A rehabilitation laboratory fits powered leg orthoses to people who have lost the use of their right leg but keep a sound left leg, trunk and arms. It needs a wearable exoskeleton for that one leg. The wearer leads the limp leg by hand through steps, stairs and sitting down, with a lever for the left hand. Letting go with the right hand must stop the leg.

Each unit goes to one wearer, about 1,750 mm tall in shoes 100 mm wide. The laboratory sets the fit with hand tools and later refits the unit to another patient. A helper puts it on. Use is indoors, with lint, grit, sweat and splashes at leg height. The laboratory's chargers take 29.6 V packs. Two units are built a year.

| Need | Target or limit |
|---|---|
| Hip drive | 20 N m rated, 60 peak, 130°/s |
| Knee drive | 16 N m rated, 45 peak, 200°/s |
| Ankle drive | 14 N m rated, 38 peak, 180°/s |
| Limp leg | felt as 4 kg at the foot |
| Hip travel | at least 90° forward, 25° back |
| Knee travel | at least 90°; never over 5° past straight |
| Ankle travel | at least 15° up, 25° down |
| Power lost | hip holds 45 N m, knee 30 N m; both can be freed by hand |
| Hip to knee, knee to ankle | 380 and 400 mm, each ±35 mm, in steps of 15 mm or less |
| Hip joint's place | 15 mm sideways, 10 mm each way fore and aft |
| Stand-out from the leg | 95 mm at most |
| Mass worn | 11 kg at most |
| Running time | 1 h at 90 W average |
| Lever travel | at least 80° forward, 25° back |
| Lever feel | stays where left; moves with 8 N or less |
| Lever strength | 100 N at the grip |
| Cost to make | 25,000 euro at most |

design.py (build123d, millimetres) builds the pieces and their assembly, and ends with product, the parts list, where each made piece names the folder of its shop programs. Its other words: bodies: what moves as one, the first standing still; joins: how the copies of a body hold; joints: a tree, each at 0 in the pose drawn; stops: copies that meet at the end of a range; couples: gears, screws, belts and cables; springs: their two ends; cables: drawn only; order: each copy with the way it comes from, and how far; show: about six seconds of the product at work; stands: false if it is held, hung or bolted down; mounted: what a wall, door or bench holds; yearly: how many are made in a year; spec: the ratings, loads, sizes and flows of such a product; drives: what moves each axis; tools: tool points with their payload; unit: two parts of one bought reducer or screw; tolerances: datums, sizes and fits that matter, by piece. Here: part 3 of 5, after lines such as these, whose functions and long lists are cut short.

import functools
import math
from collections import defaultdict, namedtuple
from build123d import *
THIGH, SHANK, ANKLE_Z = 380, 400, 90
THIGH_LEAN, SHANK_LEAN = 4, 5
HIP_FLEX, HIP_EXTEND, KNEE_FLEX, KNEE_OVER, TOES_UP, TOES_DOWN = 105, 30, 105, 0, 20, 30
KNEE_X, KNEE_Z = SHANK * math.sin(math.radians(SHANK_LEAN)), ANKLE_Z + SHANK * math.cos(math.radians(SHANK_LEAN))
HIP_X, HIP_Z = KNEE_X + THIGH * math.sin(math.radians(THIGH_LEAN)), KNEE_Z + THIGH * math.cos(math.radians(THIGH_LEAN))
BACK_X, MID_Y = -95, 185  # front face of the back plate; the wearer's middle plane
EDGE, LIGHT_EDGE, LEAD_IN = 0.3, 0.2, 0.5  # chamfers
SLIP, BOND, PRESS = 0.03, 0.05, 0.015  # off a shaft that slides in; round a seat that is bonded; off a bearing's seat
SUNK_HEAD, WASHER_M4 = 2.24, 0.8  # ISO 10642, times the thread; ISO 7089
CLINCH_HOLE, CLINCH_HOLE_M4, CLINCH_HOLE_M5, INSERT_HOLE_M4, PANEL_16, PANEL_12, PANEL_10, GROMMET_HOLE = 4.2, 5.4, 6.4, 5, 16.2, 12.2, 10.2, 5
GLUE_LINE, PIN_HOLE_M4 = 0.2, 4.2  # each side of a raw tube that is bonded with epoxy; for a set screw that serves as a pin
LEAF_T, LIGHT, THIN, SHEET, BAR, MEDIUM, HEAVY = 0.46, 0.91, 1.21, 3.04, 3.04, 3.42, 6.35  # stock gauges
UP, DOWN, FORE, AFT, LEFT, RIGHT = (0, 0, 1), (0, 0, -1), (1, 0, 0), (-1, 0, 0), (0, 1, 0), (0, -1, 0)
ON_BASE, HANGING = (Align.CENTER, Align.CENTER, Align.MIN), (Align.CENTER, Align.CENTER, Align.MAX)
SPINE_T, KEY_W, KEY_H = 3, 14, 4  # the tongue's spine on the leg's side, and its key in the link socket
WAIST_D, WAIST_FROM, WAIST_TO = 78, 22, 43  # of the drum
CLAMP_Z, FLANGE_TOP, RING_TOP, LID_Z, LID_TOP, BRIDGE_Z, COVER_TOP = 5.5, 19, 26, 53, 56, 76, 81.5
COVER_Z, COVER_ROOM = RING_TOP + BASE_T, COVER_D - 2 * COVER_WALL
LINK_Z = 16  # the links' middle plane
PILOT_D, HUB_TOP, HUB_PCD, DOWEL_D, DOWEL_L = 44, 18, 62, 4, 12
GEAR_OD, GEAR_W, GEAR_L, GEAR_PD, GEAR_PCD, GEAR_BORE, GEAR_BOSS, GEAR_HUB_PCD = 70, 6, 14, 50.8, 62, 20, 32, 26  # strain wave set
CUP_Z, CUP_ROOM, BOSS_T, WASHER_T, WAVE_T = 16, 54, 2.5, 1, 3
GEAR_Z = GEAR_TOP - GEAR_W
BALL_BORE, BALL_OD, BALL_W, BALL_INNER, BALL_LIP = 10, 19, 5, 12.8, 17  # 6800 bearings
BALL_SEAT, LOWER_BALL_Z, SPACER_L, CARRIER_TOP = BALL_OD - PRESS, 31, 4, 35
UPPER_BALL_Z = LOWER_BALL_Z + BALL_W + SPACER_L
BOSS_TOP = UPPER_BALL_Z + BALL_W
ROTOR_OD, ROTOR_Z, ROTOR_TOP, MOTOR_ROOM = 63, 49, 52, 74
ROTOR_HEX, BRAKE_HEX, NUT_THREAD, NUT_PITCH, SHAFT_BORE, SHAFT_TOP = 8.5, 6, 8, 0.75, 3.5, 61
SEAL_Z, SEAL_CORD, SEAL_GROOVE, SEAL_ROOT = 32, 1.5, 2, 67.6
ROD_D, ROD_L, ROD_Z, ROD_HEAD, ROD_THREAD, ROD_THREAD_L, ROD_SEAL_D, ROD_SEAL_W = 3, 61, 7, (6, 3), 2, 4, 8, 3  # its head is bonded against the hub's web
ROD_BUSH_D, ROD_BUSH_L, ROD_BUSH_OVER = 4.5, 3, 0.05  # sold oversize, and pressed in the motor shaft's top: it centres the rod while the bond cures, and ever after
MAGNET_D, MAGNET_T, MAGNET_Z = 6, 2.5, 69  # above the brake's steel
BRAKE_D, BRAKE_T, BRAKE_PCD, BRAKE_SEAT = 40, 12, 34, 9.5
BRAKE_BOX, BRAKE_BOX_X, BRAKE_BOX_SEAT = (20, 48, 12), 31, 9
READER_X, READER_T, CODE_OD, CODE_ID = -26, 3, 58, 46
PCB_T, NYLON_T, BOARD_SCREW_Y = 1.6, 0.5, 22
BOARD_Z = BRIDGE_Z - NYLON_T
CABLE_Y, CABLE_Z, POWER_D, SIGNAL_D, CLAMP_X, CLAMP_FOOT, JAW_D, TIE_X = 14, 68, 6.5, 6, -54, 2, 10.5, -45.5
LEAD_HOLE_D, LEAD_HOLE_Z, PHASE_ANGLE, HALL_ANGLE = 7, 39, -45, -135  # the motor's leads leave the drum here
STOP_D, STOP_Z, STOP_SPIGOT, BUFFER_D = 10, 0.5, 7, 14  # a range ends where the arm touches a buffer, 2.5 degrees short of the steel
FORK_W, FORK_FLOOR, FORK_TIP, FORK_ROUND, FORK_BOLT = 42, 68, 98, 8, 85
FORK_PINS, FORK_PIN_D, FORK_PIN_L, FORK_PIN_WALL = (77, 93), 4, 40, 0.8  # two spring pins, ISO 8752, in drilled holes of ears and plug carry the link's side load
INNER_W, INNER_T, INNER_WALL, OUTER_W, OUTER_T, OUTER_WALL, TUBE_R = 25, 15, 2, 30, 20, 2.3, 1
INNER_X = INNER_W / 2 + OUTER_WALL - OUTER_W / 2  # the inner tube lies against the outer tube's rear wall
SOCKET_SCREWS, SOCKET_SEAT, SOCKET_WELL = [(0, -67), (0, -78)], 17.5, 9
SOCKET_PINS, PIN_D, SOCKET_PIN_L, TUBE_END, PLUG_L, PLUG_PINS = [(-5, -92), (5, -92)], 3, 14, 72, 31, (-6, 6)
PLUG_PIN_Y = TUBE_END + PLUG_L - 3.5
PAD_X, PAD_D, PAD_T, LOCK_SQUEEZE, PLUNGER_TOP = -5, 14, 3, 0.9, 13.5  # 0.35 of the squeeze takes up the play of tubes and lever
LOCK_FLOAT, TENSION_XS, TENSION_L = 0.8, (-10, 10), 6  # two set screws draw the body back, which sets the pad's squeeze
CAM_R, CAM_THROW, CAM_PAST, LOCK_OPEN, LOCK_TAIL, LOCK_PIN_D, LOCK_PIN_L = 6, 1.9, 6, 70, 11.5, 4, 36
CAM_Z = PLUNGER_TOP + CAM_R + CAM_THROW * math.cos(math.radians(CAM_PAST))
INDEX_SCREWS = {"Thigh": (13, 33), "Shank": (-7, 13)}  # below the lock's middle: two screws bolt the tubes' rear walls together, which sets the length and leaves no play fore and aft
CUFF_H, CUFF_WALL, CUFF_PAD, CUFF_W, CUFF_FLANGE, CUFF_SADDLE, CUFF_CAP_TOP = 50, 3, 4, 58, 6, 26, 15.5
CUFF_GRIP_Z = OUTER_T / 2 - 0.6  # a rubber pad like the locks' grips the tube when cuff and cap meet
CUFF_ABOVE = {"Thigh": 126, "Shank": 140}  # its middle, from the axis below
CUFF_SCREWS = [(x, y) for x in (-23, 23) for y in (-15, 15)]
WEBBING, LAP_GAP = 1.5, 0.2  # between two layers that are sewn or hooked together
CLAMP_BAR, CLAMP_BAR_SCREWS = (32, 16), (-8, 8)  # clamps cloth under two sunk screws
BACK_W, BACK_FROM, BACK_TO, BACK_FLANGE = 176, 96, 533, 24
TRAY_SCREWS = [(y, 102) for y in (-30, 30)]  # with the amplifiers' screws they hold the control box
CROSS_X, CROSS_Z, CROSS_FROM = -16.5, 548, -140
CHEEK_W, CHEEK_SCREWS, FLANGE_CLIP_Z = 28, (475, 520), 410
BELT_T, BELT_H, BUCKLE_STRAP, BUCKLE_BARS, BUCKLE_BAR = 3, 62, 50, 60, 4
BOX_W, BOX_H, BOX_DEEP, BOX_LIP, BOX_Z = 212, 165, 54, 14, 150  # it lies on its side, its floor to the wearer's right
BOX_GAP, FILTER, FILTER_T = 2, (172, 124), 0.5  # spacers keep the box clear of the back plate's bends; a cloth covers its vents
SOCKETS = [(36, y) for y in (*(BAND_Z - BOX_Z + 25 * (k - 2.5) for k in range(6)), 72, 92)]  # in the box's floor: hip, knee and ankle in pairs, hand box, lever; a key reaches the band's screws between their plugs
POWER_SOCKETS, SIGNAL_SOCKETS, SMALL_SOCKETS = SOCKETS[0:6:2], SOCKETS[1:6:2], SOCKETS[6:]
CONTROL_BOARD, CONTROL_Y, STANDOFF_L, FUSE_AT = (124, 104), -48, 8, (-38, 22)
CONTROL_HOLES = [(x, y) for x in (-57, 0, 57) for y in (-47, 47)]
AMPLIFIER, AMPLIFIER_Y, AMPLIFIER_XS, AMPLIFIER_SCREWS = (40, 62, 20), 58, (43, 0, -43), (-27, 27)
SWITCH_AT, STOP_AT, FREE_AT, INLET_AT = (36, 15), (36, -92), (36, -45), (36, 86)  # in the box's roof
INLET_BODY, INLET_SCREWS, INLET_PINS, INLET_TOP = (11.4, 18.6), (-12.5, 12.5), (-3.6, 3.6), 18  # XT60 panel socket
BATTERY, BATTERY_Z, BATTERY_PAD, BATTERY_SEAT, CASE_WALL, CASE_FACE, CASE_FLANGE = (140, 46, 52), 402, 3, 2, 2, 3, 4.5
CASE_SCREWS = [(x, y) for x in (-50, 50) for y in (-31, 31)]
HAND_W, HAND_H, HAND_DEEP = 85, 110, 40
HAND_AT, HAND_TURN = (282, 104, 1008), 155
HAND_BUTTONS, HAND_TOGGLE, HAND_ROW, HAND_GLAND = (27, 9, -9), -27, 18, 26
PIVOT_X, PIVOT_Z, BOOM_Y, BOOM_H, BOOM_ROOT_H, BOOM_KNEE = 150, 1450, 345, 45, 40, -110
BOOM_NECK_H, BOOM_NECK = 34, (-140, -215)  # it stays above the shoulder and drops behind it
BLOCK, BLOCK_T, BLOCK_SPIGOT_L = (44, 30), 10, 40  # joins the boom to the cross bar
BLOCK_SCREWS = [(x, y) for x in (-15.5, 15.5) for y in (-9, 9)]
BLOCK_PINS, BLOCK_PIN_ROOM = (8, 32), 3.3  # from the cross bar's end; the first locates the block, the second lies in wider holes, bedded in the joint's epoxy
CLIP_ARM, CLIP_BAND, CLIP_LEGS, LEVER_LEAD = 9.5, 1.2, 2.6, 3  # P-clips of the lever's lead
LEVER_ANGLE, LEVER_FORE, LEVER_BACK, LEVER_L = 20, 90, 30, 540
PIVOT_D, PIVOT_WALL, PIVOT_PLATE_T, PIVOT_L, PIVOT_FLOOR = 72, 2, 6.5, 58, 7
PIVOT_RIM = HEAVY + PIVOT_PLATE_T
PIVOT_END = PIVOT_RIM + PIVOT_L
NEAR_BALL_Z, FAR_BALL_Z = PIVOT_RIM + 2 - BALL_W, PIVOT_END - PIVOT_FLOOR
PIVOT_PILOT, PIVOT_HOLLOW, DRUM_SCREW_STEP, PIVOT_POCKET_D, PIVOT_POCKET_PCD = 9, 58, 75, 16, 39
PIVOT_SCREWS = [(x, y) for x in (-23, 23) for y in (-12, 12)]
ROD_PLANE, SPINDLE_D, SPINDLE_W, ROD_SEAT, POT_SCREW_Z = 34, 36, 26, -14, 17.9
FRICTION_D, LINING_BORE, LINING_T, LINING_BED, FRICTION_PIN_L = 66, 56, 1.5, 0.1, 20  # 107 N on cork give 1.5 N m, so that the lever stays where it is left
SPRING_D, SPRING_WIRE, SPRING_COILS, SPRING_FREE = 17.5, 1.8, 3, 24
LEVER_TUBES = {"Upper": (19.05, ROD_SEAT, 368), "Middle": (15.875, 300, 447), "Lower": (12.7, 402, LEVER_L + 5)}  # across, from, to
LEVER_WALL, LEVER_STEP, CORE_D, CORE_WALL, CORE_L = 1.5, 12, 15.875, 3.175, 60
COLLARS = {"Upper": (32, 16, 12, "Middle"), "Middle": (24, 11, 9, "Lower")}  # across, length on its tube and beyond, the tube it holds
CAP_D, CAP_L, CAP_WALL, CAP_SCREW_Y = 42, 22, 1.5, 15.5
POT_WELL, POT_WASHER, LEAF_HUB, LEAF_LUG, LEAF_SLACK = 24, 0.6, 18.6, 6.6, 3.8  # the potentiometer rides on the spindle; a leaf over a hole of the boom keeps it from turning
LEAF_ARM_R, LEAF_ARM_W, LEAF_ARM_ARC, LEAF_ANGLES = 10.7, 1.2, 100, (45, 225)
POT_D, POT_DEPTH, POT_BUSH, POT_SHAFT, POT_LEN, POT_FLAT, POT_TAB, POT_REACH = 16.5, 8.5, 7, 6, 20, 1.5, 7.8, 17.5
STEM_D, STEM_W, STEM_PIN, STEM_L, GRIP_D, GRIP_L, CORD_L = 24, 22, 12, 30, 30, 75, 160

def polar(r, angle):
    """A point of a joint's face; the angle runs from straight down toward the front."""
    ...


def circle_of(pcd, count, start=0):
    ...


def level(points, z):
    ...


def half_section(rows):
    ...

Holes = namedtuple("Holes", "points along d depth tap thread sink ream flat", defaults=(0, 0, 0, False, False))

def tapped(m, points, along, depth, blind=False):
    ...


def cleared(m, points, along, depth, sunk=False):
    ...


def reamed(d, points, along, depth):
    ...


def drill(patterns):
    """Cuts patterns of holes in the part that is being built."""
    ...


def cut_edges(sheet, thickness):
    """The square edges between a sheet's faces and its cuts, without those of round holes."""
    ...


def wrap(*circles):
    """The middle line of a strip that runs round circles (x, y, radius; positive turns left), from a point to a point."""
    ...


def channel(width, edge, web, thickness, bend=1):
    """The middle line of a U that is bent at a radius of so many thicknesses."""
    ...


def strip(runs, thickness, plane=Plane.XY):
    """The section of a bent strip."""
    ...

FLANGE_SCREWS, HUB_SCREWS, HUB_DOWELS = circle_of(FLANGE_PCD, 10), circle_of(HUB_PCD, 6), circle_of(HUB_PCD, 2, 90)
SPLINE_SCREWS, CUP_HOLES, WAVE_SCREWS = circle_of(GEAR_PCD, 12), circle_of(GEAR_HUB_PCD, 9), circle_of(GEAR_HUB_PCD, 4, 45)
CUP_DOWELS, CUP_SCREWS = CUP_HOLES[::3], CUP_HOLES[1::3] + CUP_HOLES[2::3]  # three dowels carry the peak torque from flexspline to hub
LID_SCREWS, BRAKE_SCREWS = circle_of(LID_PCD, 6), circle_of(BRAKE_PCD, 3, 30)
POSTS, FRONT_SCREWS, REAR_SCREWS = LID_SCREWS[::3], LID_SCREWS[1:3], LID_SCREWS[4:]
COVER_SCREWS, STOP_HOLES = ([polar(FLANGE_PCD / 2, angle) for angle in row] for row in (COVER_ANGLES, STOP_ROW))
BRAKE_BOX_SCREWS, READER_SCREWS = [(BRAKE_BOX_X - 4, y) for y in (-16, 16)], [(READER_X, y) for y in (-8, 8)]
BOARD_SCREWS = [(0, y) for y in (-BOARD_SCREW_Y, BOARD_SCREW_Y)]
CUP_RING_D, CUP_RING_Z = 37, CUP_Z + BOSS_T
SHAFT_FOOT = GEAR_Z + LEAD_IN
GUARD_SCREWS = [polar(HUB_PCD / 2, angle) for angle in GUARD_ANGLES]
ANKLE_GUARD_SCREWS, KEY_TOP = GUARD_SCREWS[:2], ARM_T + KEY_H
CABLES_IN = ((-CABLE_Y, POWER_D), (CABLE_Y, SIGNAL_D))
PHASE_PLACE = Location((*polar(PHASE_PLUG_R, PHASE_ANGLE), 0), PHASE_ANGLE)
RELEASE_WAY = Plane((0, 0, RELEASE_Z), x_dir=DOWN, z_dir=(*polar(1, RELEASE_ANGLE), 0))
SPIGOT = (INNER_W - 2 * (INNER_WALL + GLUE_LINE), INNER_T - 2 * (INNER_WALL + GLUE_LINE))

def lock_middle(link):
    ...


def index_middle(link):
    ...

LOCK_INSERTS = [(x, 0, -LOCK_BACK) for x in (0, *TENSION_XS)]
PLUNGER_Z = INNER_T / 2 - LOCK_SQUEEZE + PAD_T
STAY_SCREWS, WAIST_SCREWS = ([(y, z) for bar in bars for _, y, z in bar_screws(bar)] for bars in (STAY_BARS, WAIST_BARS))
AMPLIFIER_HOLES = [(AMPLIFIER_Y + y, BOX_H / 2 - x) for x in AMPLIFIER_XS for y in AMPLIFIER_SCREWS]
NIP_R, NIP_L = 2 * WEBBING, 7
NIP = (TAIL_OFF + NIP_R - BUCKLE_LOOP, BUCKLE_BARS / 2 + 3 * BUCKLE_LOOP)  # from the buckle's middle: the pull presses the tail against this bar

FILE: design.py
def make_buckle_half(side):
    """Side -1 is the socket, +1 the plug, whose prongs catch in the socket's windows. Each ends in a ladder: a bar for the webbing, and the nip."""
    width, reach, seam, nip_d = BUCKLE_STRAP + 8, BUCKLE_BARS / 2, 12, 2 * NIP_R - WEBBING
    end = NIP[1] + NIP_L - nip_d / 2 + 1
    with BuildPart() as half:
        with BuildSketch(Plane.YZ) as face:
            with Locations((seam + side * 0.1, 0)):
                Rectangle(end - side * seam, width, align=(Align.MIN if side > 0 else Align.MAX, Align.CENTER))
            fillet(face.vertices(), 2)
            with Locations((side * end, 0)):
                Rectangle(2 * (end - reach + 6), BUCKLE_STRAP + 1, mode=Mode.SUBTRACT)
        extrude(amount=5, both=True)
        with BuildSketch():
            with Locations((0, side * reach)):
                Circle(BUCKLE_BAR / 2)
            SlotArc(Edge.make_line((NIP[0], side * NIP[1]), (NIP[0], side * (NIP[1] + NIP_L - nip_d))), nip_d)
        extrude(amount=BUCKLE_STRAP / 2 + 1, both=True)
        if side < 0:
            with Locations((0, seam - 17, 0)):
                Box(6.4, 34, BUCKLE_STRAP - 2, mode=Mode.SUBTRACT)
            with Locations((0, seam - 20, 0)):
                Box(6.4, 22, width, mode=Mode.SUBTRACT)
        else:
            with BuildSketch(Plane.YZ):
                for z in (-1, 1):
                    Polygon(*[(seam + y, z * v) for y, v in ((1, 19), (1, 23.8), (-9.2, 23.8), (-9.2, 28), (-22, 26), (-30, 15), (-27, 14), (-18, 19))], align=None)
                with Locations((seam - 12, 0)):
                    Rectangle(26, 7)
            extrude(amount=3, both=True)
    return half.part


# ================================================================ boxes (x from the base to the lid, z from the floor)
def tray_section(height, deep):
    r, a = 1.5 * THIN, THIN / 2
    return wrap((deep - a, BOX_LIP, 0), (deep - a - r, a + r, -r), (a + r, a + r, -r), (a + r, height - a - r, -r), (deep - a - r, height - a - r, -r), (deep - a, height - BOX_LIP, 0))


def lid_screws(width, height):
    return [(y, z) for y in (-round(width / 4) + 2, round(width / 4) - 2) for z in (9, height - 9)]


def lid_section(width, deep):
    return channel(width + 2 * THIN + LIGHT, 2, deep + LIGHT / 2, LIGHT)


def make_box_lid(width, height, deep):
    with BuildPart() as lid:
        extrude(strip(lid_section(width, deep), LIGHT), height, dir=UP)
        fillet(lid.edges().filter_by(Axis.Y).group_by(Axis.X)[0], 2)
        drill([cleared(3, [(deep, y, z) for y, z in lid_screws(width, height)], FORE, LIGHT)])
    return lid.part


CONTROL_POSTS = [(CONTROL_Y + y, BOX_H / 2 - x) for x, y in CONTROL_HOLES]
TRAY_HOLES, NUT_WINDOWS = ([(z - BOX_Z, y + BOX_H / 2) for y, z in points] for points in (TRAY_SCREWS, WAIST_SCREWS))
INLET_HOLES = [(INLET_AT[0], INLET_AT[1] + y) for y in INLET_SCREWS]


def make_control_tray(brushed=True):
    with BuildPart() as tray:
        extrude(strip(tray_section(BOX_H, BOX_DEEP), THIN, Plane.XZ), BOX_W / 2, both=True)
        drill([cleared(3, [(0, y, z) for y, z in TRAY_HOLES + AMPLIFIER_HOLES], FORE, THIN), Holes([(0, y, z) for y, z in NUT_WINDOWS], FORE, 9, THIN),
               Holes([(0, y, z) for y, z in CONTROL_POSTS], FORE, CLINCH_HOLE, THIN), Holes([(BOX_DEEP, y, z) for y, z in lid_screws(BOX_W, BOX_H)], AFT, CLINCH_HOLE, THIN),
               Holes(level(POWER_SOCKETS + SIGNAL_SOCKETS, 0), UP, PANEL_16, THIN), Holes(level(SMALL_SOCKETS, 0), UP, PANEL_10, THIN), Holes([(*STOP_AT, BOX_H)], DOWN, PANEL_16, THIN),
               Holes(level([SWITCH_AT, FREE_AT], BOX_H), DOWN, PANEL_12, THIN), cleared(3, level(INLET_HOLES, BOX_H), DOWN, THIN)])
        with BuildSketch(Plane.XY.offset(BOX_H)):
            with Locations(INLET_AT):
                RectangleRounded(*(size + 0.4 for size in INLET_BODY), 1)
        extrude(amount=-THIN, mode=Mode.SUBTRACT)
        if brushed:
            chamfer(cut_edges(tray.part, THIN), EDGE)
    return tray.part


def make_control_lid(brushed=True):
    with BuildPart() as lid:
        add(make_box_lid(BOX_W, BOX_H, BOX_DEEP))
        with BuildSketch(Plane.YZ.offset(BOX_DEEP)):  # vents over the board and the amplifiers
            with Locations((CONTROL_Y, BOX_H / 2), (AMPLIFIER_Y, BOX_H / 2)):
                with GridLocations(0, 12, 1, 10):
                    SlotOverall(50, 4)
        extrude(amount=LIGHT, mode=Mode.SUBTRACT)
        if brushed:
            chamfer(cut_edges(lid.part, LIGHT), LIGHT_EDGE)
    return lid.part


def make_filter_cloth():
    """Glued inside the control lid, under its vents."""
    with BuildPart() as cloth:
        with BuildSketch(Plane.YZ.offset(BOX_DEEP)):
            with Locations(((CONTROL_Y + AMPLIFIER_Y) / 2, BOX_H / 2)):
                RectangleRounded(*FILTER, 4)
        extrude(amount=-FILTER_T)
    return cloth.part


def make_hand_tray():
    with BuildPart() as tray:
        extrude(strip(tray_section(HAND_H, HAND_DEEP), THIN, Plane.XZ), HAND_W / 2, both=True)
        drill([Holes([(HAND_DEEP, y, z) for y, z in lid_screws(HAND_W, HAND_H)], AFT, CLINCH_HOLE, THIN), Holes([(HAND_ROW, HAND_GLAND, 0)], UP, PANEL_12, THIN),
               Holes([(HAND_ROW, y, HAND_H) for y in HAND_BUTTONS], DOWN, PANEL_12, THIN), Holes([(HAND_ROW, HAND_TOGGLE, HAND_H)], DOWN, 6.2, THIN)])
    return tray.part


def make_hand_lid():
    return make_box_lid(HAND_W, HAND_H, HAND_DEEP)


def make_control_board():
    with BuildPart() as board:
        with BuildSketch():
            Rectangle(*CONTROL_BOARD)
            with Locations(*CONTROL_HOLES):
                Circle(1.6, mode=Mode.SUBTRACT)
            with Locations(FUSE_AT):  # for the fuse holder's peg
                Circle(1.2, mode=Mode.SUBTRACT)
        extrude(amount=PCB_T)
    return board.part


BATTERY_LEAD_Z = INLET_AT[0]


def make_battery_pad():
    with BuildPart() as pad:
        with BuildSketch():
            RectangleRounded(*BATTERY[:2], 4)
        extrude(amount=BATTERY_PAD)
    return pad.part


def make_battery_case():
    length, width, height = *BATTERY[:2], BATTERY[2] + BATTERY_SEAT
    with BuildPart() as case:
        with BuildSketch():
            RectangleRounded(length + 0.6 + 2 * CASE_WALL, width + 0.6 + 2 * CASE_WALL, 3)
        extrude(amount=height + CASE_FACE)
        fillet(case.faces().sort_by(Axis.Z)[-1].edges(), 2.5)
        with BuildSketch():
            with Locations(*[(x, 0) for x, _ in CASE_SCREWS[::2]]):
                RectangleRounded(16, width + 26, 4)
        extrude(amount=CASE_FLANGE)
        Box(length + 0.6, width + 0.6, height, align=ON_BASE, mode=Mode.SUBTRACT)
        with BuildSketch(Plane.YZ.offset(-length / 2 - 5)):  # the leads' way out
            SlotCenterToCenter(2 * BATTERY_LEAD_Z + 2, 9, rotation=90)
        extrude(amount=5, mode=Mode.SUBTRACT)
        drill([cleared(3, level(CASE_SCREWS, 0), UP, CASE_FLANGE)])
    return case.part


# ================================================================ lever
BOOM_BACK, BOOM_DROP = BACK_X + CROSS_X - PIVOT_X, PIVOT_Z - HIP_Z - CROSS_Z
BOOM_END, BOOM_ROOT = BOOM_BACK - BLOCK[0] / 2, BOOM_BACK + BLOCK[0] / 2
BOOM_SCREWS, BOOM_CLIPS = [(BOOM_BACK + x, BOOM_DROP + y) for x, y in BLOCK_SCREWS], [(-75, 0), (BOOM_NECK[1] + 15, -7)]
CAP_SCREWS, LEAF_SCREWS = [(0, y) for y in (-CAP_SCREW_Y, CAP_SCREW_Y)], [polar(CAP_SCREW_Y, angle) for angle in LEAF_ANGLES]
BOOM_HOLES = [cleared(4, level(PIVOT_SCREWS, 0), UP, HEAVY, sunk=True), tapped(3, level(CAP_SCREWS + LEAF_SCREWS, 0), UP, HEAVY), tapped(4, level(BOOM_CLIPS, 0), UP, HEAVY),
              cleared(5, level(BOOM_SCREWS, 0), UP, HEAVY)]

def make_boom():
    nose, top, neck = PIVOT_D / 2 - 1, -BOOM_H / 2, BOOM_NECK_H - BOOM_H / 2
    with BuildPart() as boom:
        with BuildSketch() as side:
            Polygon((BOOM_END, BOOM_DROP - BOOM_ROOT_H / 2), (BOOM_NECK[1] - 15, top), (nose, top), (nose, -top), (BOOM_KNEE, -top), *((x, neck) for x in BOOM_NECK),
                    (BOOM_ROOT, BOOM_DROP + BOOM_ROOT_H / 2), (BOOM_END, BOOM_DROP + BOOM_ROOT_H / 2), align=None)
            fillet(side.vertices().filter_by(lambda v: BOOM_ROOT + 1 < v.X < 0), 25)
            fillet(side.vertices().filter_by(lambda v: v.X < BOOM_ROOT + 1 and (v.Y > BOOM_DROP or v.X < BOOM_BACK)), 6)
            fillet(side.vertices().group_by(Axis.X)[-1], BOOM_H / 2 - 1)
            Circle(POT_WELL / 2, mode=Mode.SUBTRACT)
        extrude(amount=HEAVY)
        drill(BOOM_HOLES)
    return boom.part


def make_potentiometer_leaf():
    """Two curved arms give way to the spindle's run-out but not to the wiper's drag; its screws, in wide holes, are tightened after the spindle has centred it."""
    with BuildPart() as leaf:
        with BuildSketch():
            Circle(LEAF_HUB / 2)
            for angle in LEAF_ANGLES:
                root = angle + LEAF_ARM_ARC
                SlotArc(Edge.make_three_point_arc(*(polar(LEAF_ARM_R, a) for a in (angle, (angle + root) / 2, root))), LEAF_ARM_W)
                SlotArc(Edge.make_line(polar(LEAF_HUB / 2 - 1, root), polar(LEAF_ARM_R, root)), 2 * LEAF_ARM_W)
                SlotArc(Edge.make_line(polar(LEAF_ARM_R + LEAF_ARM_W / 2 + 0.2, angle), polar(CAP_SCREW_Y, angle)), 2 * LEAF_ARM_W)
            with Locations(*LEAF_SCREWS):
                Circle(LEAF_LUG / 2)
                Circle(LEAF_SLACK / 2, mode=Mode.SUBTRACT)
            Circle(POT_BUSH / 2 + 0.1, mode=Mode.SUBTRACT)
            with Locations((0, -POT_TAB)):
                RectangleRounded(2.6, 1.2, 0.2, mode=Mode.SUBTRACT)
        extrude(amount=LEAF_T)
    return leaf.part


BLOCK_HOLES = [tapped(5, level(BLOCK_SCREWS, 0), DOWN, BLOCK_T), reamed(PIN_D - SLIP, [(-SPIGOT[1] / 2, 0, -BLOCK_T - z) for z in BLOCK_PINS], FORE, SPIGOT[1])]


def make_boom_block():
    with BuildPart() as block:
        with BuildSketch():
            RectangleRounded(*BLOCK, 3)
        extrude(amount=-BLOCK_T)
        with BuildSketch(Plane.XY.offset(-BLOCK_T)):
            RectangleRounded(*SPIGOT[::-1], 1)
        extrude(amount=-BLOCK_SPIGOT_L)
        chamfer(block.faces().sort_by(Axis.Z)[0].edges(), LEAD_IN)
        drill(BLOCK_HOLES)
    return block.part


PIVOT_ROOM, PILOT_TOP = PIVOT_D - 2 * PIVOT_WALL, PIVOT_RIM + PIVOT_PILOT
PIVOT_PLATE = [(BALL_LIP, HEAVY, EDGE), (PIVOT_D, HEAVY, 1), (PIVOT_D, PIVOT_RIM, EDGE), (PIVOT_ROOM - 0.1, PIVOT_RIM), (PIVOT_ROOM - 0.1, PILOT_TOP, LEAD_IN), (PIVOT_HOLLOW, PILOT_TOP, EDGE),
               (PIVOT_HOLLOW, NEAR_BALL_Z + BALL_W), (BALL_SEAT, NEAR_BALL_Z + BALL_W, EDGE), (BALL_SEAT, NEAR_BALL_Z), (BALL_LIP, NEAR_BALL_Z)]
DRUM_SCREWS = [Vector(polar(1, DRUM_SCREW_STEP * k - LEVER_ANGLE)) for k in (-1, 0, 1)]  # ways out from the axis; the middle hole admits the key for the potentiometer's screw
PIVOT_PLATE_HOLES = [tapped(4, level(PIVOT_SCREWS, HEAVY), UP, NEAR_BALL_Z + BALL_W - HEAVY)]
PLATE_POCKETS = [Holes(level(circle_of(PIVOT_POCKET_PCD, 4), NEAR_BALL_Z + BALL_W), DOWN, PIVOT_POCKET_D, 6, flat=True)]


def on_rim(way, d):
    return way * d / 2 + (0, 0, POT_SCREW_Z)


PILOT_HOLES = [tapped(3, [on_rim(way, PIVOT_ROOM)], -way, (PIVOT_ROOM - PIVOT_HOLLOW) / 2 + 0.1) for way in DRUM_SCREWS]


def make_pivot_plate():
    with BuildPart() as plate:
        revolve(half_section(PIVOT_PLATE), Axis.Z)
        drill(PIVOT_PLATE_HOLES + PILOT_HOLES + PLATE_POCKETS)
    return plate.part


PIVOT_DRUM = [(0, FAR_BALL_Z + BALL_W + 0.6), (BALL_LIP, FAR_BALL_Z + BALL_W + 0.6), (BALL_LIP, FAR_BALL_Z + BALL_W), (BALL_SEAT, FAR_BALL_Z + BALL_W), (BALL_SEAT, FAR_BALL_Z, EDGE),
              (PIVOT_ROOM, FAR_BALL_Z), (PIVOT_ROOM, PIVOT_RIM, LEAD_IN), (PIVOT_D, PIVOT_RIM, EDGE), (PIVOT_D, PIVOT_END, 2), (0, PIVOT_END)]
PIVOT_DRUM_HOLES = [cleared(3, [on_rim(way, PIVOT_D)], -way, PIVOT_WALL + 0.1, sunk=True) for way in DRUM_SCREWS]
DRUM_POCKETS = [Holes(level(circle_of(PIVOT_POCKET_PCD, 6), FAR_BALL_Z), UP, PIVOT_POCKET_D, BALL_W, flat=True)]
ROD_R = LEVER_TUBES["Upper"][0] / 2
SLOT_TOP = ROD_PLANE + ROD_R + 1.5


def slot_edge(angle, side, r):
    """A point r along the rod's flank, with the lever at that angle."""
    a = math.radians(angle)
    return r * math.sin(a) + side * ROD_R * math.cos(a), r * math.cos(a) - side * ROD_R * math.sin(a)


ROD_SLOT = [slot_edge(-LEVER_BACK, -1, 10), slot_edge(LEVER_FORE, 1, 10), slot_edge(LEVER_FORE, 1, PIVOT_D), slot_edge(LEVER_ANGLE, 0, 2 * PIVOT_D), slot_edge(-LEVER_BACK, -1, PIVOT_D)]


def make_pivot_drum():
    with BuildPart() as drum:
        revolve(half_section(PIVOT_DRUM), Axis.Z)
        with BuildSketch(Plane.XY.offset(PIVOT_RIM)):  # the ends of this slot stop the lever
            Polygon(*ROD_SLOT, align=None)
        extrude(amount=SLOT_TOP - PIVOT_RIM, dir=UP, mode=Mode.SUBTRACT)
        drill(PIVOT_DRUM_HOLES + DRUM_POCKETS)
    return drum.part


BODY_FROM, BODY_TO = ROD_PLANE - SPINDLE_W / 2, ROD_PLANE + SPINDLE_W / 2
SPINDLE = [(0, POT_LEN + 1), (POT_SHAFT + 0.1, POT_LEN + 1), (POT_SHAFT + 0.1, NEAR_BALL_Z), (BALL_BORE, NEAR_BALL_Z, EDGE), (BALL_BORE, NEAR_BALL_Z + BALL_W), (BALL_INNER, NEAR_BALL_Z + BALL_W),
           (BALL_INNER, NEAR_BALL_Z + BALL_W + LEAD_IN), (18, NEAR_BALL_Z + BALL_W + LEAD_IN, EDGE), (18, BODY_FROM), (SPINDLE_D, BODY_FROM, LEAD_IN), (SPINDLE_D, BODY_TO, LEAD_IN),
           (BALL_INNER, BODY_TO), (BALL_INNER, FAR_BALL_Z), (BALL_BORE, FAR_BALL_Z), (BALL_BORE, FAR_BALL_Z + BALL_W, EDGE), (0, FAR_BALL_Z + BALL_W)]
FRICTION_Z = FAR_BALL_Z - LINING_T - BAR + LINING_BED
FRICTION_PIN_Z, SPRING_L = FRICTION_Z + PIN_D / 2 + 0.4, FRICTION_Z - BODY_TO  # the pin keeps the spring on until the drum presses the plate down
SPINDLE_HOLES = [reamed(2 * ROD_R + SLIP, [(0, SPINDLE_D / 2, ROD_PLANE)], RIGHT, SPINDLE_D), tapped(3, [(0, -9, POT_SCREW_Z)], LEFT, 7),
                 reamed(PIN_D - SLIP, [(BALL_INNER / 2, 0, FRICTION_PIN_Z)], AFT, BALL_INNER)]


def make_lever_spindle():
    with BuildPart() as spindle:
        revolve(half_section(SPINDLE), Axis.Z)
        drill(SPINDLE_HOLES)
    return spindle.part


def make_friction_plate():
    """The spindle's cross pin turns it; the spring presses it on the lining in the drum's floor."""
    with BuildPart() as plate:
        with BuildSketch():
            Circle(FRICTION_D / 2)
            Circle(BALL_INNER / 2 + 0.15, mode=Mode.SUBTRACT)
            RectangleRounded(FRICTION_PIN_L + 2, PIN_D + 0.15, 0.5, mode=Mode.SUBTRACT)
            with PolarLocations(19, 6, 30):
                Circle(7, mode=Mode.SUBTRACT)
        extrude(amount=BAR)
    return plate.part


def make_friction_lining():
    with BuildPart() as lining:
        with BuildSketch():
            Circle(FRICTION_D / 2)
            Circle(LINING_BORE / 2, mode=Mode.SUBTRACT)
        extrude(amount=LINING_T)
    return lining.part


def make_friction_spring():
    with BuildPart() as spring:
        with BuildSketch():
            Circle(SPRING_D / 2)
            Circle(SPRING_D / 2 - SPRING_WIRE, mode=Mode.SUBTRACT)
        extrude(amount=SPRING_L)
    return spring.part


SENSOR_CAP = [(0, -CAP_L), (CAP_D, -CAP_L, 1.5), (CAP_D, 0), (CAP_D - 2 * CAP_WALL, 0), (CAP_D - 2 * CAP_WALL, 2 - CAP_L), (0, 2 - CAP_L)]
CAP_LEAD_Z = -4.5
SENSOR_CAP_HOLES = [cleared(3, level(CAP_SCREWS, -CAP_L), UP, 2), Holes([(-CAP_D / 2, 0, CAP_LEAD_Z)], FORE, GROMMET_HOLE, 3)]


def make_sensor_cap():
    with BuildPart() as cap:
        revolve(half_section(SENSOR_CAP), Axis.Z)
        drill(SENSOR_CAP_HOLES)
    return cap.part


def collar_screw_z(which):
    return COLLARS[which][2] / 2 - LEAD_IN


def lever_tube_holes(which):
    """A row of three for the set screw of the collar that holds this tube."""
    d, start, _ = LEVER_TUBES[which]
    middles = [LEVER_TUBES[holder][2] + collar_screw_z(holder) - start for holder, (*_, held) in COLLARS.items() if held == which]
    return [Holes([(-d / 2, 0, z + k * LEVER_STEP) for k in (-1, 0, 1)], FORE, PIN_HOLE_M4, LEVER_WALL + 1) for z in middles]


def make_lever_tube(which):
    d, start, end = LEVER_TUBES[which]
    with BuildPart() as tube:
        with BuildSketch():
            Circle(d / 2)
            Circle(d / 2 - LEVER_WALL, mode=Mode.SUBTRACT)
        extrude(amount=end - start)
        drill(lever_tube_holes(which))
    return tube.part


def make_lever_core():
    with BuildPart() as core:  # keeps the upper tube round where it meets the stops
        with BuildSketch():
            Circle(CORE_D / 2)
            Circle(CORE_D / 2 - CORE_WALL, mode=Mode.SUBTRACT)
        extrude(amount=CORE_L)
    return core.part


def make_upper_lever_tube():
    return make_lever_tube("Upper")


def make_middle_lever_tube():
    return make_lever_tube("Middle")


def make_lower_lever_tube():
    return make_lever_tube("Lower")


def collar_rows(which):
    """Bonded on its tube's end, which lies at z = 0; a set screw passes through a hole of the next tube and bears on its far wall."""
    d, on, beyond, held = COLLARS[which]
    big, small = LEVER_TUBES[which][0] + 2 * BOND, LEVER_TUBES[held][0] + 2 * BOND
    return [(big, -on, EDGE), (d, -on, 1.5), (d, beyond, 1.5), (small, beyond, EDGE), (small, 0), (big, 0)]


def collar_holes(which):
    d, *_, held = COLLARS[which]
    return [tapped(4, [(-d / 2, 0, collar_screw_z(which))], FORE, (d - LEVER_TUBES[held][0]) / 2 + 1)]


def make_collar(which):
    with BuildPart() as collar:
        revolve(half_section(collar_rows(which)), Axis.Z)
        drill(collar_holes(which))
    return collar.part


def make_upper_collar():
    return make_collar("Upper")


def make_middle_collar():
    return make_collar("Middle")


STEM = [(0, -STEM_W / 2), (STEM_D, -STEM_W / 2, 1.5), (STEM_D, STEM_W / 2, LEAD_IN), (STEM_PIN, STEM_W / 2), (STEM_PIN, STEM_W / 2 + STEM_L, LEAD_IN), (0, STEM_W / 2 + STEM_L)]
STEM_HOLES = [Holes([(0, -STEM_D / 2, 0)], LEFT, 12.8, STEM_D / 2 + 5), tapped(5, [(0, 0, STEM_W / 2 + STEM_L)], DOWN, 13, blind=True)]
GRIP_SEAT = STEM_L + 6


def make_grip_stem():
    with BuildPart() as stem:
        revolve(half_section(STEM), Axis.Z)
        drill(STEM_HOLES)
    return stem.part


def make_grip():
    with BuildPart() as grip:
        with BuildSketch(Plane.XZ) as side:
            with BuildLine():
                Polyline((STEM_D / 2, GRIP_L), (0, GRIP_L), (0, 0), (STEM_D / 2, 0))
                ThreePointArc((STEM_D / 2, 0), (GRIP_D / 2, GRIP_L / 2), (STEM_D / 2, GRIP_L))
            make_face()
            fillet(side.vertices().group_by(Axis.Y)[-1].sort_by(Axis.X)[-1], 5)
        revolve(axis=Axis.Z)
        drill([Holes([(0, 0, 0)], UP, STEM_PIN + 0.3, STEM_L + LEAD_IN), cleared(5, [(0, 0, 0)], UP, GRIP_L), Holes([(0, 0, GRIP_SEAT)], UP, 10, GRIP_L)])
    return grip.part


# ================================================================ other bought parts
@functools.cache
def make_screw(standard, m, length):
    key = {"ISO4762": {2.5: 2, 3: 2.5, 4: 3, 5: 4}, "ISO4026": {3: 1.5, 4: 2}}.get(standard, {2.5: 1.5, 3: 2, 4: 2.5, 5: 3})[m]
    head = {"ISO4762": [(m, 0), (1.5 * m + 1 - (m < 3) * 0.25, 0), (1.5 * m + 1 - (m < 3) * 0.25, m, 0.1 * m), (0, m)],
            "ISO7380": [(m, 0), (1.9 * m, 0), (1.9 * m, 0.08 * m), (1.55 * m, 0.32 * m), (0.85 * m, 0.55 * m), (0, 0.55 * m)],
            "ISO10642": [(m, -0.62 * m), (SUNK_HEAD * m, 0), (0, 0)], "ISO4026": [(m, 0, 0.1 * m), (0, 0)]}[standard]
    with BuildPart() as screw:
        revolve(half_section([(0, -length), (m, -length, 0.12 * m), *head]), Axis.Z)
        with BuildSketch(Plane.XY.offset(head[-1][1])):
            RegularPolygon(key / 2, 6, major_radius=False)
        extrude(amount=-0.45 * m, mode=Mode.SUBTRACT)
    return screw.part


def make_nut(m, across, height, collar=0):
    with BuildPart() as nut:
        with BuildSketch():
            RegularPolygon(across / 2, 6, major_radius=False)
        extrude(amount=height)
        Cylinder(0.46 * across, height + collar, align=ON_BASE)
        Cylinder(m / 2, height + collar, align=ON_BASE, mode=Mode.SUBTRACT)
    return nut.part


def make_turned(*rows):
    with BuildPart() as part:
        revolve(half_section(rows), Axis.Z)
    return part.part


def make_sleeve(od, bore, z0, z1):
    return make_turned((bore, z0), (od, z0), (od, z1), (bore, z1))


def make_dowel(d, length):
    return make_turned((0, 0), (d, 0, 0.1 * d), (d, length, 0.1 * d), (0, length))


def make_spring_pin():
    """Its slot faces +x, in the line of the load."""
    with BuildPart() as pin:
        bore = FORK_PIN_D - 2 * FORK_PIN_WALL
        revolve(half_section([(bore, 0), (FORK_PIN_D, 0, 0.4), (FORK_PIN_D, FORK_PIN_L, 0.4), (bore, FORK_PIN_L)]), Axis.Z)
        Box(FORK_PIN_D, 0.5, FORK_PIN_L, align=(Align.MIN, Align.CENTER, Align.MIN), mode=Mode.SUBTRACT)
    return pin.part


def make_post():
    with BuildPart() as post:
        with BuildSketch():
            RegularPolygon(2.75, 6, major_radius=False)
        extrude(amount=BRIDGE_Z - LID_TOP)
        Cylinder(1.5, 8, align=HANGING)
        drill([Holes([(0, 0, BRIDGE_Z - LID_TOP)], DOWN, 3, 7)])
    return post.part


def make_o_ring():
    with BuildPart() as ring:
        Torus((GEAR_OD - SEAL_CORD) / 2, SEAL_CORD / 2)
    return ring.part


def make_pot_body():
    with BuildPart() as body:
        revolve(half_section([(0, -POT_DEPTH), (POT_D, -POT_DEPTH, 0.6), (POT_D, 0), (POT_BUSH, 0), (POT_BUSH, POT_BUSH, EDGE), (POT_SHAFT + 0.1, POT_BUSH), (POT_SHAFT + 0.1, -1.5), (0, -1.5)]), Axis.Z)
        with Locations((0, 2.5 - POT_REACH / 2, -2.6)):
            Box(14, POT_REACH - 5, 1.4)
        with Locations(*[(x, -POT_REACH / 2, -3.55) for x in (-5, 0, 5)]):  # solder lugs
            Box(2.2, POT_REACH, 0.5)
        with Locations((POT_TAB, 0, 0.5)):  # locating tab
            Box(0.9, 2.4, 2)
    return body.part


def make_pot_shaft():
    with BuildPart() as shaft:
        revolve(half_section([(0, -1.4), (POT_SHAFT, -1.4), (POT_SHAFT, POT_LEN, LEAD_IN), (0, POT_LEN)]), Axis.Z)
        with Locations((0, -POT_FLAT - 5, POT_LEN)):
            Box(10, 10, 10, align=HANGING, mode=Mode.SUBTRACT)
    return shaft.part


def make_amplifier():
    width, length, height = AMPLIFIER
    with BuildPart() as amplifier:
        Box(width, length, 3, align=ON_BASE)
        Box(width - 8, length - 16, height, align=ON_BASE)
        with Locations(*[(side * (width / 2 - 2), 0, 3) for side in (-1, 1)]):  # terminals
            Box(4, length - 24, 9, align=ON_BASE)
        drill([cleared(3, [(0, y, 0) for y in AMPLIFIER_SCREWS], UP, 3)])
    return amplifier.part


def make_battery():
    with BuildPart() as pack:
        Box(*BATTERY, align=ON_BASE)
        fillet(pack.edges().filter_by(Axis.X), 4)
    return pack.part


BUTTON_DEPTH, BUTTON_TABS = 23, (-2.5, 2.5)


def make_push_button():
    """The panel's front lies at z = 0."""
    with BuildPart() as button:
        revolve(half_section([(0, -18), (10.5, -18), (10.5, -12), (12, -12), (12, 0), (14, 0), (14, 1.5, EDGE), (9, 1.5), (9, 3.5, LEAD_IN), (0, 3.5)]), Axis.Z)
        with Locations(*[(x, 0, 5 - BUTTON_DEPTH) for x in BUTTON_TABS]):
            Box(0.6, 2.8, 5, align=HANGING)
    return button.part


STOP_BARREL, STOP_DEPTH, STOP_TAB_L, STOP_TABS = 9.5, 28, 6, [(4.4, y) for y in (-6.7, 6.7)]


def make_stop_contacts():
    with BuildPart() as block:
        with BuildSketch(Plane.XY.offset(-STOP_BARREL)):
            RectangleRounded(20, 20, 2)
        extrude(amount=-6)
        with Locations((0, 0, -STOP_DEPTH)):
            Box(17.3, 17.8, STOP_DEPTH - STOP_BARREL - 6, align=ON_BASE)
        with Locations(*level(STOP_TABS, -STOP_DEPTH)):
            Box(2.8, 0.5, STOP_TAB_L, align=HANGING)
    return block.part


Toggle = namedtuple("Toggle", "bush reach case bat tab tabs")
MAIN_TOGGLE = Toggle(12, 12, (29, 17.5, 20), 17.5, (0.8, 6.3, 8), [(-9.5, 0), (0, 0)])
MODE_TOGGLE = Toggle(6, 9, (13.2, 7.9, 9.7), 10.5, (0.8, 2, 4.2), [(-4.7, 0), (0, 0)])


def make_toggle(bush, reach, case, bat, tab, tabs):
    """A toggle switch whose case lies behind the panel, at z = 0."""
    with BuildPart() as switch:
        Box(*case, align=HANGING)
        revolve(half_section([(0, 0), (bush, 0), (bush, reach), (0.4 * bush, reach), (0.5 * bush, reach + bat, 0.1 * bush), (0, reach + bat)]), Axis.Z)
        with Locations(*level(tabs, -case[2])):
            Box(*tab, align=HANGING)
    return switch.part


PLUG_L_ALL, SOCKET_END, SMALL_PLUG_L, SMALL_SOCKET_END, INLET_END = 39, 19, 30, 15, 14


def make_panel_socket():
    return make_turned((0, -SOCKET_END), (8, -SOCKET_END), (8, -15), (16, -15), (16, 0), (20, 0), (20, 4, LEAD_IN), (12, 4), (12, -5), (0, -5))


def make_cable_plug():
    return make_turned((0, -5), (12, -5, LEAD_IN), (12, 4), (15, 4, LEAD_IN), (15, 14, LEAD_IN), (13.5, 14), (13.5, 27), (10, 31), (9, PLUG_L_ALL), (0, PLUG_L_ALL))


def make_small_socket():
    return make_turned((0, -SMALL_SOCKET_END), (5, -SMALL_SOCKET_END), (5, -12), (10, -12), (10, 0), (13, 0), (13, 3, LEAD_IN), (8, 3), (8, -4), (0, -4))


def make_small_plug():
    return make_turned((0, -4), (8, -4, LEAD_IN), (8, 3), (10, 3, LEAD_IN), (10, 11, LEAD_IN), (9, 11), (9, 21), (6.5, 24), (6, SMALL_PLUG_L), (0, SMALL_PLUG_L))


def make_battery_socket():
    """Its flange lies behind the panel, at z = 0."""
    with BuildPart() as socket:
        with BuildSketch():
            RectangleRounded(16, 34, 3)
        extrude(amount=-4)
        with BuildSketch(Plane.XY.offset(4)):
            RectangleRounded(*INLET_BODY, 1)
        extrude(amount=-INLET_END)
        with Locations(*[(0, y, -INLET_END) for y in INLET_PINS]):  # solder cups
            Cylinder(2.2, 4, align=ON_BASE)
        with Locations((0, 0, -3.5)):
            Box(8.3, 15.8, 8, align=ON_BASE, mode=Mode.SUBTRACT)
        drill([Holes([(0, y, 0) for y in INLET_SCREWS], DOWN, 3, 4)])
    return socket.part


def make_battery_plug():
    with BuildPart() as plug:
        with BuildSketch(Plane.XY.offset(-3.5)):
            RectangleRounded(8.1, 15.6, 1)
        extrude(amount=INLET_TOP + 3.5)
    return plug.part


def make_cable_tie():
    with BuildPart() as tie:
        Cylinder(JAW_D / 2 + 1, 2.5)
        with Locations((JAW_D / 2 + 1.8, 0, 0)):
            Box(3.6, 5, 4.7)
        Cylinder(JAW_D / 2, 5, mode=Mode.SUBTRACT)
    return tie.part


CLIP_LEAD = CLIP_BAND + LEVER_LEAD / 2


def make_lead_clip():
    end, upper, bend = CLIP_ARM + 5, CLIP_LEGS - CLIP_BAND / 2, 1.6
    line = wrap((end, CLIP_BAND / 2, 0), (0, CLIP_LEAD, CLIP_BAND / 2 - CLIP_LEAD), (3.65, upper + bend, bend), (end, upper, 0))
    with BuildPart() as clip:
        extrude(strip(line, CLIP_BAND, Plane.XZ), 5, both=True)
        fillet(clip.edges().filter_by(Axis.Z).group_by(Axis.X)[-1], 4)
        drill([Holes([(CLIP_ARM, 0, 0)], UP, 4.4, CLIP_LEGS)])
    return clip.part


# ================================================================ places, and the order of assembly
PLACES, BODIES, JOINS = defaultdict(list), defaultdict(list), []
WEARER = Rot(0, 0, -90)


def placed(name, piece):
    return [place * piece for place in PLACES[name]]


def toward(frame, way):
    return [round(v, 6) for v in (frame * Pos(way)).position - frame.position]


def spot(frame, point):
    return [round(v, 4) for v in (frame * Pos(point)).position]


def fit(name, body, *places):
    """Enters copies of a piece, and gives their names."""
    names = [f"{name}-{len(PLACES[name]) + k + 1}" for k in range(len(places))]
    PLACES[name] += places
    BODIES[body] += names
    return names


def last(name, count=1):
    return [f"{name}-{k + 1}" for k in range(len(PLACES[name]) - count, len(PLACES[name]))]


def join(name, other, how, count=1):
    JOINS.extend([copy, *last(other), how] for copy in last(name, count))


def step(names, frame, way, travel):
    return {"put": names, "from": toward(frame, way), "travel": travel}


def put(name, body, frame, way=UP, travel=80):
    return step(fit(name, body, frame), frame, way, travel)


def driven(name, body, frame, points, way, travel=30):
    """Screws, nuts or pins at these points, which come from that way."""
    return step(fit(name, body, *[frame * Plane(point, z_dir=way).location for point in points]), frame, way, travel)


def group(name, steps, frame, way, travel):
    return [{"group": name, "steps": steps}, step(["@" + name], frame, way, travel)]


def rings(name, outer_body, inner_body, frame, way):
    return step(fit(f"{name} outer ring", outer_body, frame) + fit(f"{name} inner ring", inner_body, frame), frame, way, 40)


def axis_frame(x, z, lean):
    return WEARER * Pos(x, LINK_Z, z) * Rot(0, lean, 0) * Rot(90, 0, 0)


# rated and peak: N m at the joint; speed: degrees a second; stops: the holes of the row that take the bushes
Unit = namedtuple("Unit", "name on moves fixed turning ratio rated peak speed brake stops range")
UNITS = [Unit("Hip", "frame", "thigh", axis_frame(HIP_X, HIP_Z, 0), axis_frame(HIP_X, HIP_Z, THIGH_LEAN), 160, 20, 60, 130, True, (0, 1), (THIGH_LEAN - HIP_EXTEND, THIGH_LEAN + HIP_FLEX)),
         Unit("Knee", "lower thigh", "shank", axis_frame(KNEE_X, KNEE_Z, THIGH_LEAN), axis_frame(KNEE_X, KNEE_Z, SHANK_LEAN), 120, 16, 45, 200, True, (2, 3),
              (SHANK_LEAN - THIGH_LEAN - KNEE_FLEX, SHANK_LEAN - THIGH_LEAN + KNEE_OVER)),
         Unit("Ankle", "lower shank", "foot", axis_frame(0, ANKLE_Z, SHANK_LEAN), axis_frame(0, ANKLE_Z, 0), 100, 14, 38, 180, True, (3, 0), (-SHANK_LEAN - TOES_DOWN, TOES_UP - SHANK_LEAN))]
HIP, KNEE, ANKLE = UNITS
LEAD_SOCKETS = dict(zip([*(f"{unit.name} {kind}" for unit in UNITS for kind in ("power", "signal")), "Hand", "Lever"], SOCKETS))
BACK = WEARER * Pos(BACK_X, MID_Y, HIP_Z)
BOX = BACK * Plane((-SHEET - BOX_GAP, -BOX_H / 2, BOX_Z), x_dir=AFT, z_dir=LEFT).location
CONTROL = BOX * Plane((STANDOFF_L, CONTROL_Y, BOX_H / 2), x_dir=DOWN, z_dir=FORE).location
AMPLIFIERS = [BOX * Plane((THIN, AMPLIFIER_Y, BOX_H / 2 - x), x_dir=DOWN, z_dir=FORE).location for x in AMPLIFIER_XS]
CASE = BACK * Plane((-SHEET, 0, BATTERY_Z), x_dir=RIGHT, z_dir=AFT).location
HAND = WEARER * Pos(HAND_AT) * Rot(0, 0, HAND_TURN)
PIVOT = WEARER * Pos(PIVOT_X, BOOM_Y, PIVOT_Z) * Rot(-90, 0, 0)
SWING = PIVOT * Rot(0, 0, -LEVER_ANGLE)
FOOT = WEARER * Pos(0, LINK_Z, 0)
BOOM_CLIP_FRAMES = [PIVOT * Plane((x, y + CLIP_ARM, 0), x_dir=RIGHT, z_dir=DOWN).location for x, y in BOOM_CLIPS]
FLANGE_CLIP = BACK * Plane((CROSS_X - CLIP_ARM, -BACK_W / 2, FLANGE_CLIP_Z), x_dir=FORE, z_dir=RIGHT).location

def fit_unit(unit):
    """One joint unit, built on the bench and then pushed onto the link above."""
    on, out, rotor, f, t, key = unit.on, unit.moves, f"{unit.name.lower()} rotor", unit.fixed, unit.turning, unit.name.lower()
    stops = [STOP_HOLES[k] for k in unit.stops]
    if unit is ANKLE:
        arm = [put("Ankle plate", out, t, DOWN, 20), driven("Hub screw", out, t, level(HUB_SCREWS, 0), DOWN)]
    else:
        arm = [put("Output arm", out, t, DOWN, 20), driven("Hub screw", out, t, level(HUB_SCREWS[1:], 0), DOWN), driven("Spine screw", out, t, level(HUB_SCREWS[:1], -SPINE_T), DOWN)]
    steps = [put("Gear housing", on, f), *[driven("Lead bush", on, f, [(*polar(WAIST_D / 2, angle), LEAD_HOLE_Z)], (*polar(1, angle), 0), 12) for angle in (PHASE_ANGLE, HALL_ANGLE)],
             *group(f"{key} output", [put("Output hub", out, t), driven("Hub dowel", out, t, level(HUB_DOWELS, DOWEL_L + 1.5), DOWN, 20), driven("Flexspline dowel", out, t, level(CUP_DOWELS, CUP_RING_Z + WASHER_T - DOWEL_L), UP, 20),
                                      rings("Output bearing", on, out, f, DOWN)], f, DOWN, 70),
             put("Input arm", on, f, UP, 60), put("Outer clamp ring", on, f, DOWN, 20), driven("Flange screw", on, f, level(FLANGE_SCREWS, CLAMP_Z), DOWN),
             put("Inner clamp ring", out, t, DOWN, 20), *arm,
             *[step(fit(name, on, *[f * Pos(point) for point in stops]), f, DOWN, 20) for name in ("Stop bush", "Stop buffer")], driven("Stop screw", on, f, level(stops, STOP_Z), DOWN),
             put(f"{unit.name} circular spline", on, f), put(f"{unit.name} flexspline", out, t), put("Flexspline ring", out, t),
             driven("Flexspline screw", out, t, level(CUP_SCREWS, CUP_RING_Z + WASHER_T), UP, 60)]
    motor = [put("Stator carrier", on, f), {"put": fit("Gear O-ring", on, f * Pos(0, 0, SEAL_Z)), "from": toward(f, DOWN), "travel": 10},
             rings("Shaft bearing", on, rotor, f * Pos(0, 0, LOWER_BALL_Z), DOWN), put("Shaft spacer", rotor, f * Pos(0, 0, LOWER_BALL_Z + BALL_W), UP, 20),
             rings("Shaft bearing", on, rotor, f * Pos(0, 0, UPPER_BALL_Z), UP),
             step(fit(f"{unit.name} Hall board", on, f) + fit(f"{unit.name} motor windings", on, f) + fit(f"{unit.name} motor stator", on, f), f, UP, 30),
             *group(f"{key} shaft", [put("Motor shaft", rotor, f), put("Rod seal", rotor, f * Pos(0, 0, SHAFT_FOOT), DOWN, 10), put("Rod bush", rotor, f * Pos(0, 0, SHAFT_TOP - ROD_BUSH_L), UP, 10),
                                     put(f"{unit.name} wave generator", rotor, f, DOWN, 20), driven("Wave generator screw", rotor, f, level(WAVE_SCREWS, GEAR_Z), DOWN, 15)], f, DOWN, 50)]
    steps += [*group(f"{key} motor", motor, f, UP, 60), driven("Spline screw", on, f, level(SPLINE_SCREWS, CARRIER_TOP), UP, 45), put("Shaft spacer", rotor, f * Pos(0, 0, BOSS_TOP), UP, 30),
              *group(f"{key} rotor cup", [put("Rotor cup", rotor, f), put(f"{unit.name} motor magnet ring", rotor, f, DOWN, 20), put("Code ring", rotor, f, UP, 10)], f, UP, 40),
              put("Rotor nut", rotor, f * Pos(0, 0, ROTOR_TOP), UP, 20), put("Motor lid", on, f, UP, 30), driven("Lid screw", on, f, level(FRONT_SCREWS, LID_TOP), UP),
              put("Encoder reader", on, f * Pos(0, 0, LID_TOP), UP, 20), driven("Reader screw", on, f, level(READER_SCREWS, LID_TOP + READER_T), UP),
              put("Sensor rod", out, t * Pos(0, 0, ROD_Z), DOWN, 75), put("Cover base", on, f, UP, 40),
              put("Cable clamp", on, f, UP, 25), driven("Clamp screw", on, f, level(REAR_SCREWS, LID_TOP + CLAMP_FOOT), UP), driven("Bridge post", on, f, level(POSTS, LID_TOP), UP),
              put("Phase socket", on, f * PHASE_PLACE, UP, 20), put("Phase plug", on, f * PHASE_PLACE, UP, 10),
              {"put": fit("Cable tie", on, *[f * Plane((TIE_X, y, CABLE_Z), x_dir=UP, z_dir=FORE).location for y, _ in CABLES_IN]), "in_place": "tied"}]
    if unit.brake:
        lid = f * Pos(0, 0, LID_TOP)
        brake = fit("Brake body", on, lid) + fit("Brake disc", rotor, lid) + fit("Brake release", f"{key} release", f * RELEASE_WAY.location)
        steps += [step(brake, f, UP, 30), driven("Brake screw", on, lid, level(BRAKE_SCREWS, BRAKE_SEAT), UP),
                  put("Brake controller", on, lid, UP, 30), driven("Brake controller screw", on, lid, level(BRAKE_BOX_SCREWS, BRAKE_BOX_SEAT), UP)]
    steps += [put("Magnet cup", out, t, UP, 20), put("Sensor magnet", out, t * Pos(0, 0, MAGNET_Z), UP, 15),
              *group(f"{key} bridge", [put("Sensor bridge", on, f * Pos(0, 0, BRIDGE_Z)), driven("Board washer", on, f, level(BOARD_SCREWS, BRIDGE_Z), DOWN, 10),
                                       step(fit("Joint board", on, f * Pos(0, 0, BOARD_Z) * Rot(0, 180, 0)), f, DOWN, 20), driven("Board screw", on, f, level(BOARD_SCREWS, BOARD_Z - PCB_T), DOWN)], f, UP, 30),
              driven("Bridge screw", on, f, level(POSTS, BRIDGE_Z + BAR), UP),
              *group(f"{key} cover", [put("Joint cover", on, f), driven("Cover insert", on, f, level(COVER_SCREWS, COVER_Z), DOWN, 10)], f, UP, 70),
              driven("Cover screw", on, f, level(COVER_SCREWS, CLAMP_Z), DOWN, 40)]
    guard, points = ("Ankle guard", ANKLE_GUARD_SCREWS) if unit is ANKLE else ("Stop guard", GUARD_SCREWS)
    steps += [put(guard, out, t, DOWN, 10), driven("Guard screw", out, t, level(points, -SPINE_T), DOWN, 15)]
    for name, other, how, count in (("Lead bush", "Gear housing", "press", 2), ("Hub dowel", "Output hub", "press", 2), ("Sensor rod", "Output hub", "glue", 1), ("Shaft bearing outer ring", "Stator carrier", "press", 2),
                                    (f"{unit.name} motor stator", "Stator carrier", "glue", 1), (f"{unit.name} motor magnet ring", "Rotor cup", "glue", 1), ("Code ring", "Rotor cup", "glue", 1),
                                    ("Rod seal", "Motor shaft", "press", 1), ("Sensor magnet", "Magnet cup", "glue", 1), ("Cover insert", "Joint cover", "press", 3), ("Cable tie", "Cable clamp", "tie", 2),
                                    ("Phase socket", "Cable clamp", "glue", 1), ("Flexspline dowel", "Output hub", "press", 3), ("Rod bush", "Motor shaft", "press", 1)):
        join(name, other, how, count)
    JOINS.extend([*pair, "glue"] for pair in zip(last("Stop buffer", 2), last("Stop bush", 2)))
    steps = [*group(f"{key} unit", steps, f, RIGHT, 60), step(fit("Fork pin", on, *[f * Plane((-FORK_PIN_L / 2, y, LINK_Z), x_dir=UP, z_dir=FORE).location for y in FORK_PINS]), f, FORE, 50),
             *[driven("Fork screw", on, f, [(side * FORK_W / 2, FORK_BOLT, LINK_Z)], (side, 0, 0)) for side in (-1, 1)]]
    for other in ("Input arm", "Hip plate" if unit is HIP else "Tube plug"):
        join("Fork pin", other, "press", 2)
    return steps


def lock_frame(link, above):
    return above.turning * Pos(0, -lock_middle(link), LINK_Z)


def fit_link(link, above, below):
    """The telescoping link between two units, with its flip lock."""
    upper, lower, t, key = above.moves, below.on, above.turning, link.lower()
    top, foot, lock = t * Pos(INNER_X, 0, LINK_Z), below.fixed * Pos(0, 0, LINK_Z), lock_frame(link, above)
    steps = [*group(f"{key} inner tube", [put("Link socket", upper, t), put(f"{link} inner tube", upper, top, RIGHT, 40),
                                          driven("Socket pin", upper, top, level(SOCKET_PINS, -SOCKET_PIN_L / 2), UP, 25),
                                          put("Index bar", upper, top * Pos(INNER_WALL - INNER_W / 2, -index_middle(link), 0), RIGHT, 130)], t, RIGHT, 40),
             driven("Socket screw", upper, t, level(SOCKET_SCREWS, SOCKET_SEAT), UP),
             *group(f"{key} outer tube", [put(f"{link} outer tube", lower, foot), put("Tube plug", lower, foot, RIGHT, 40),
                                          driven("Plug pin", lower, foot, [(x, PLUG_PIN_Y, -OUTER_T / 2) for x in PLUG_PINS], UP),
                                          *group(f"{key} lock body", [put("Lock body", lower, lock), driven("Lock insert", lower, lock, LOCK_INSERTS, DOWN, 10)], lock, LEFT, 50)], t, RIGHT, 130),
             driven("Travel screw", lower, lock, LOCK_INSERTS[:1], DOWN, 15), driven("Tension screw", lower, lock, [(x, 0, -OUTER_T / 2 - TENSION_L) for x in TENSION_XS], DOWN, 15),
             *[driven("Index screw", f"{key} {which} index", lock, [(-OUTER_W / 2, -below, 0)], AFT, 20) for which, below in zip(("upper", "lower"), INDEX_SCREWS[link])],
             put("Lock pad", lower, lock * Pos(PAD_X, 0, PLUNGER_Z - PAD_T), UP, 25),
             put("Lock plunger", lower, lock * Pos(PAD_X, 0, 0), UP, 25), put("Lock lever", f"{key} lock", lock * Pos(PAD_X, 0, CAM_Z), UP, 35),
             driven("Lock pin", lower, lock, [(PAD_X, -LOCK_PIN_L / 2, CAM_Z)], LEFT, 45)]
    for name, other, how, count in (("Socket pin", "Link socket", "press", 2), ("Plug pin", "Tube plug", "press", 2), ("Lock pin", "Lock body", "press", 1), ("Lock pad", "Lock plunger", "glue", 1),
                                    ("Lock insert", "Lock body", "press", 3), (f"{link} inner tube", "Link socket", "glue", 1), ("Tube plug", f"{link} outer tube", "glue", 1),
                                    ("Index bar", f"{link} inner tube", "glue", 1)):
        join(name, other, how, count)  # the inserts are heat-set
    return steps


def fit_cuff(link, below):
    body, frame = below.on, below.fixed * Pos(0, CUFF_ABOVE[link], LINK_Z)
    steps = [*group(f"{link.lower()} cuff", [put(f"{link} cuff", body, frame), driven("Cuff insert", body, frame, level(CUFF_SCREWS, 0), UP, 15),
                                             put(f"{link} pad", body, frame, LEFT, 60), put(f"{link} hook tape", body, frame, LEFT, 60)], frame, DOWN, 40),
             *group(f"{link.lower()} cuff cap", [put("Cuff cap", body, frame), put("Lock pad", body, frame * Pos(0, 0, CUFF_GRIP_Z), DOWN, 15)], frame, UP, 30),
             driven("Cuff screw", body, frame, level(CUFF_SCREWS, CUFF_FLANGE), UP), {"put": fit(f"{link} strap", body, frame), "in_place": "threaded"}]
    for name, how, count in (("Cuff insert", "press", 4), (f"{link} pad", "glue", 1), (f"{link} hook tape", "glue", 1)):
        join(name, f"{link} cuff", how, count)  # the inserts are heat-set
    join("Lock pad", "Cuff cap", "glue")
    join(f"{link} strap", "Cuff cap", "sew")
    return steps


def fit_clamp_bar(body, frame, screw):
    return [put("Clamp bar", body, frame, UP, 15), driven(screw, body, frame, [(x, 0, MEDIUM) for x in CLAMP_BAR_SCREWS], UP, 20)]
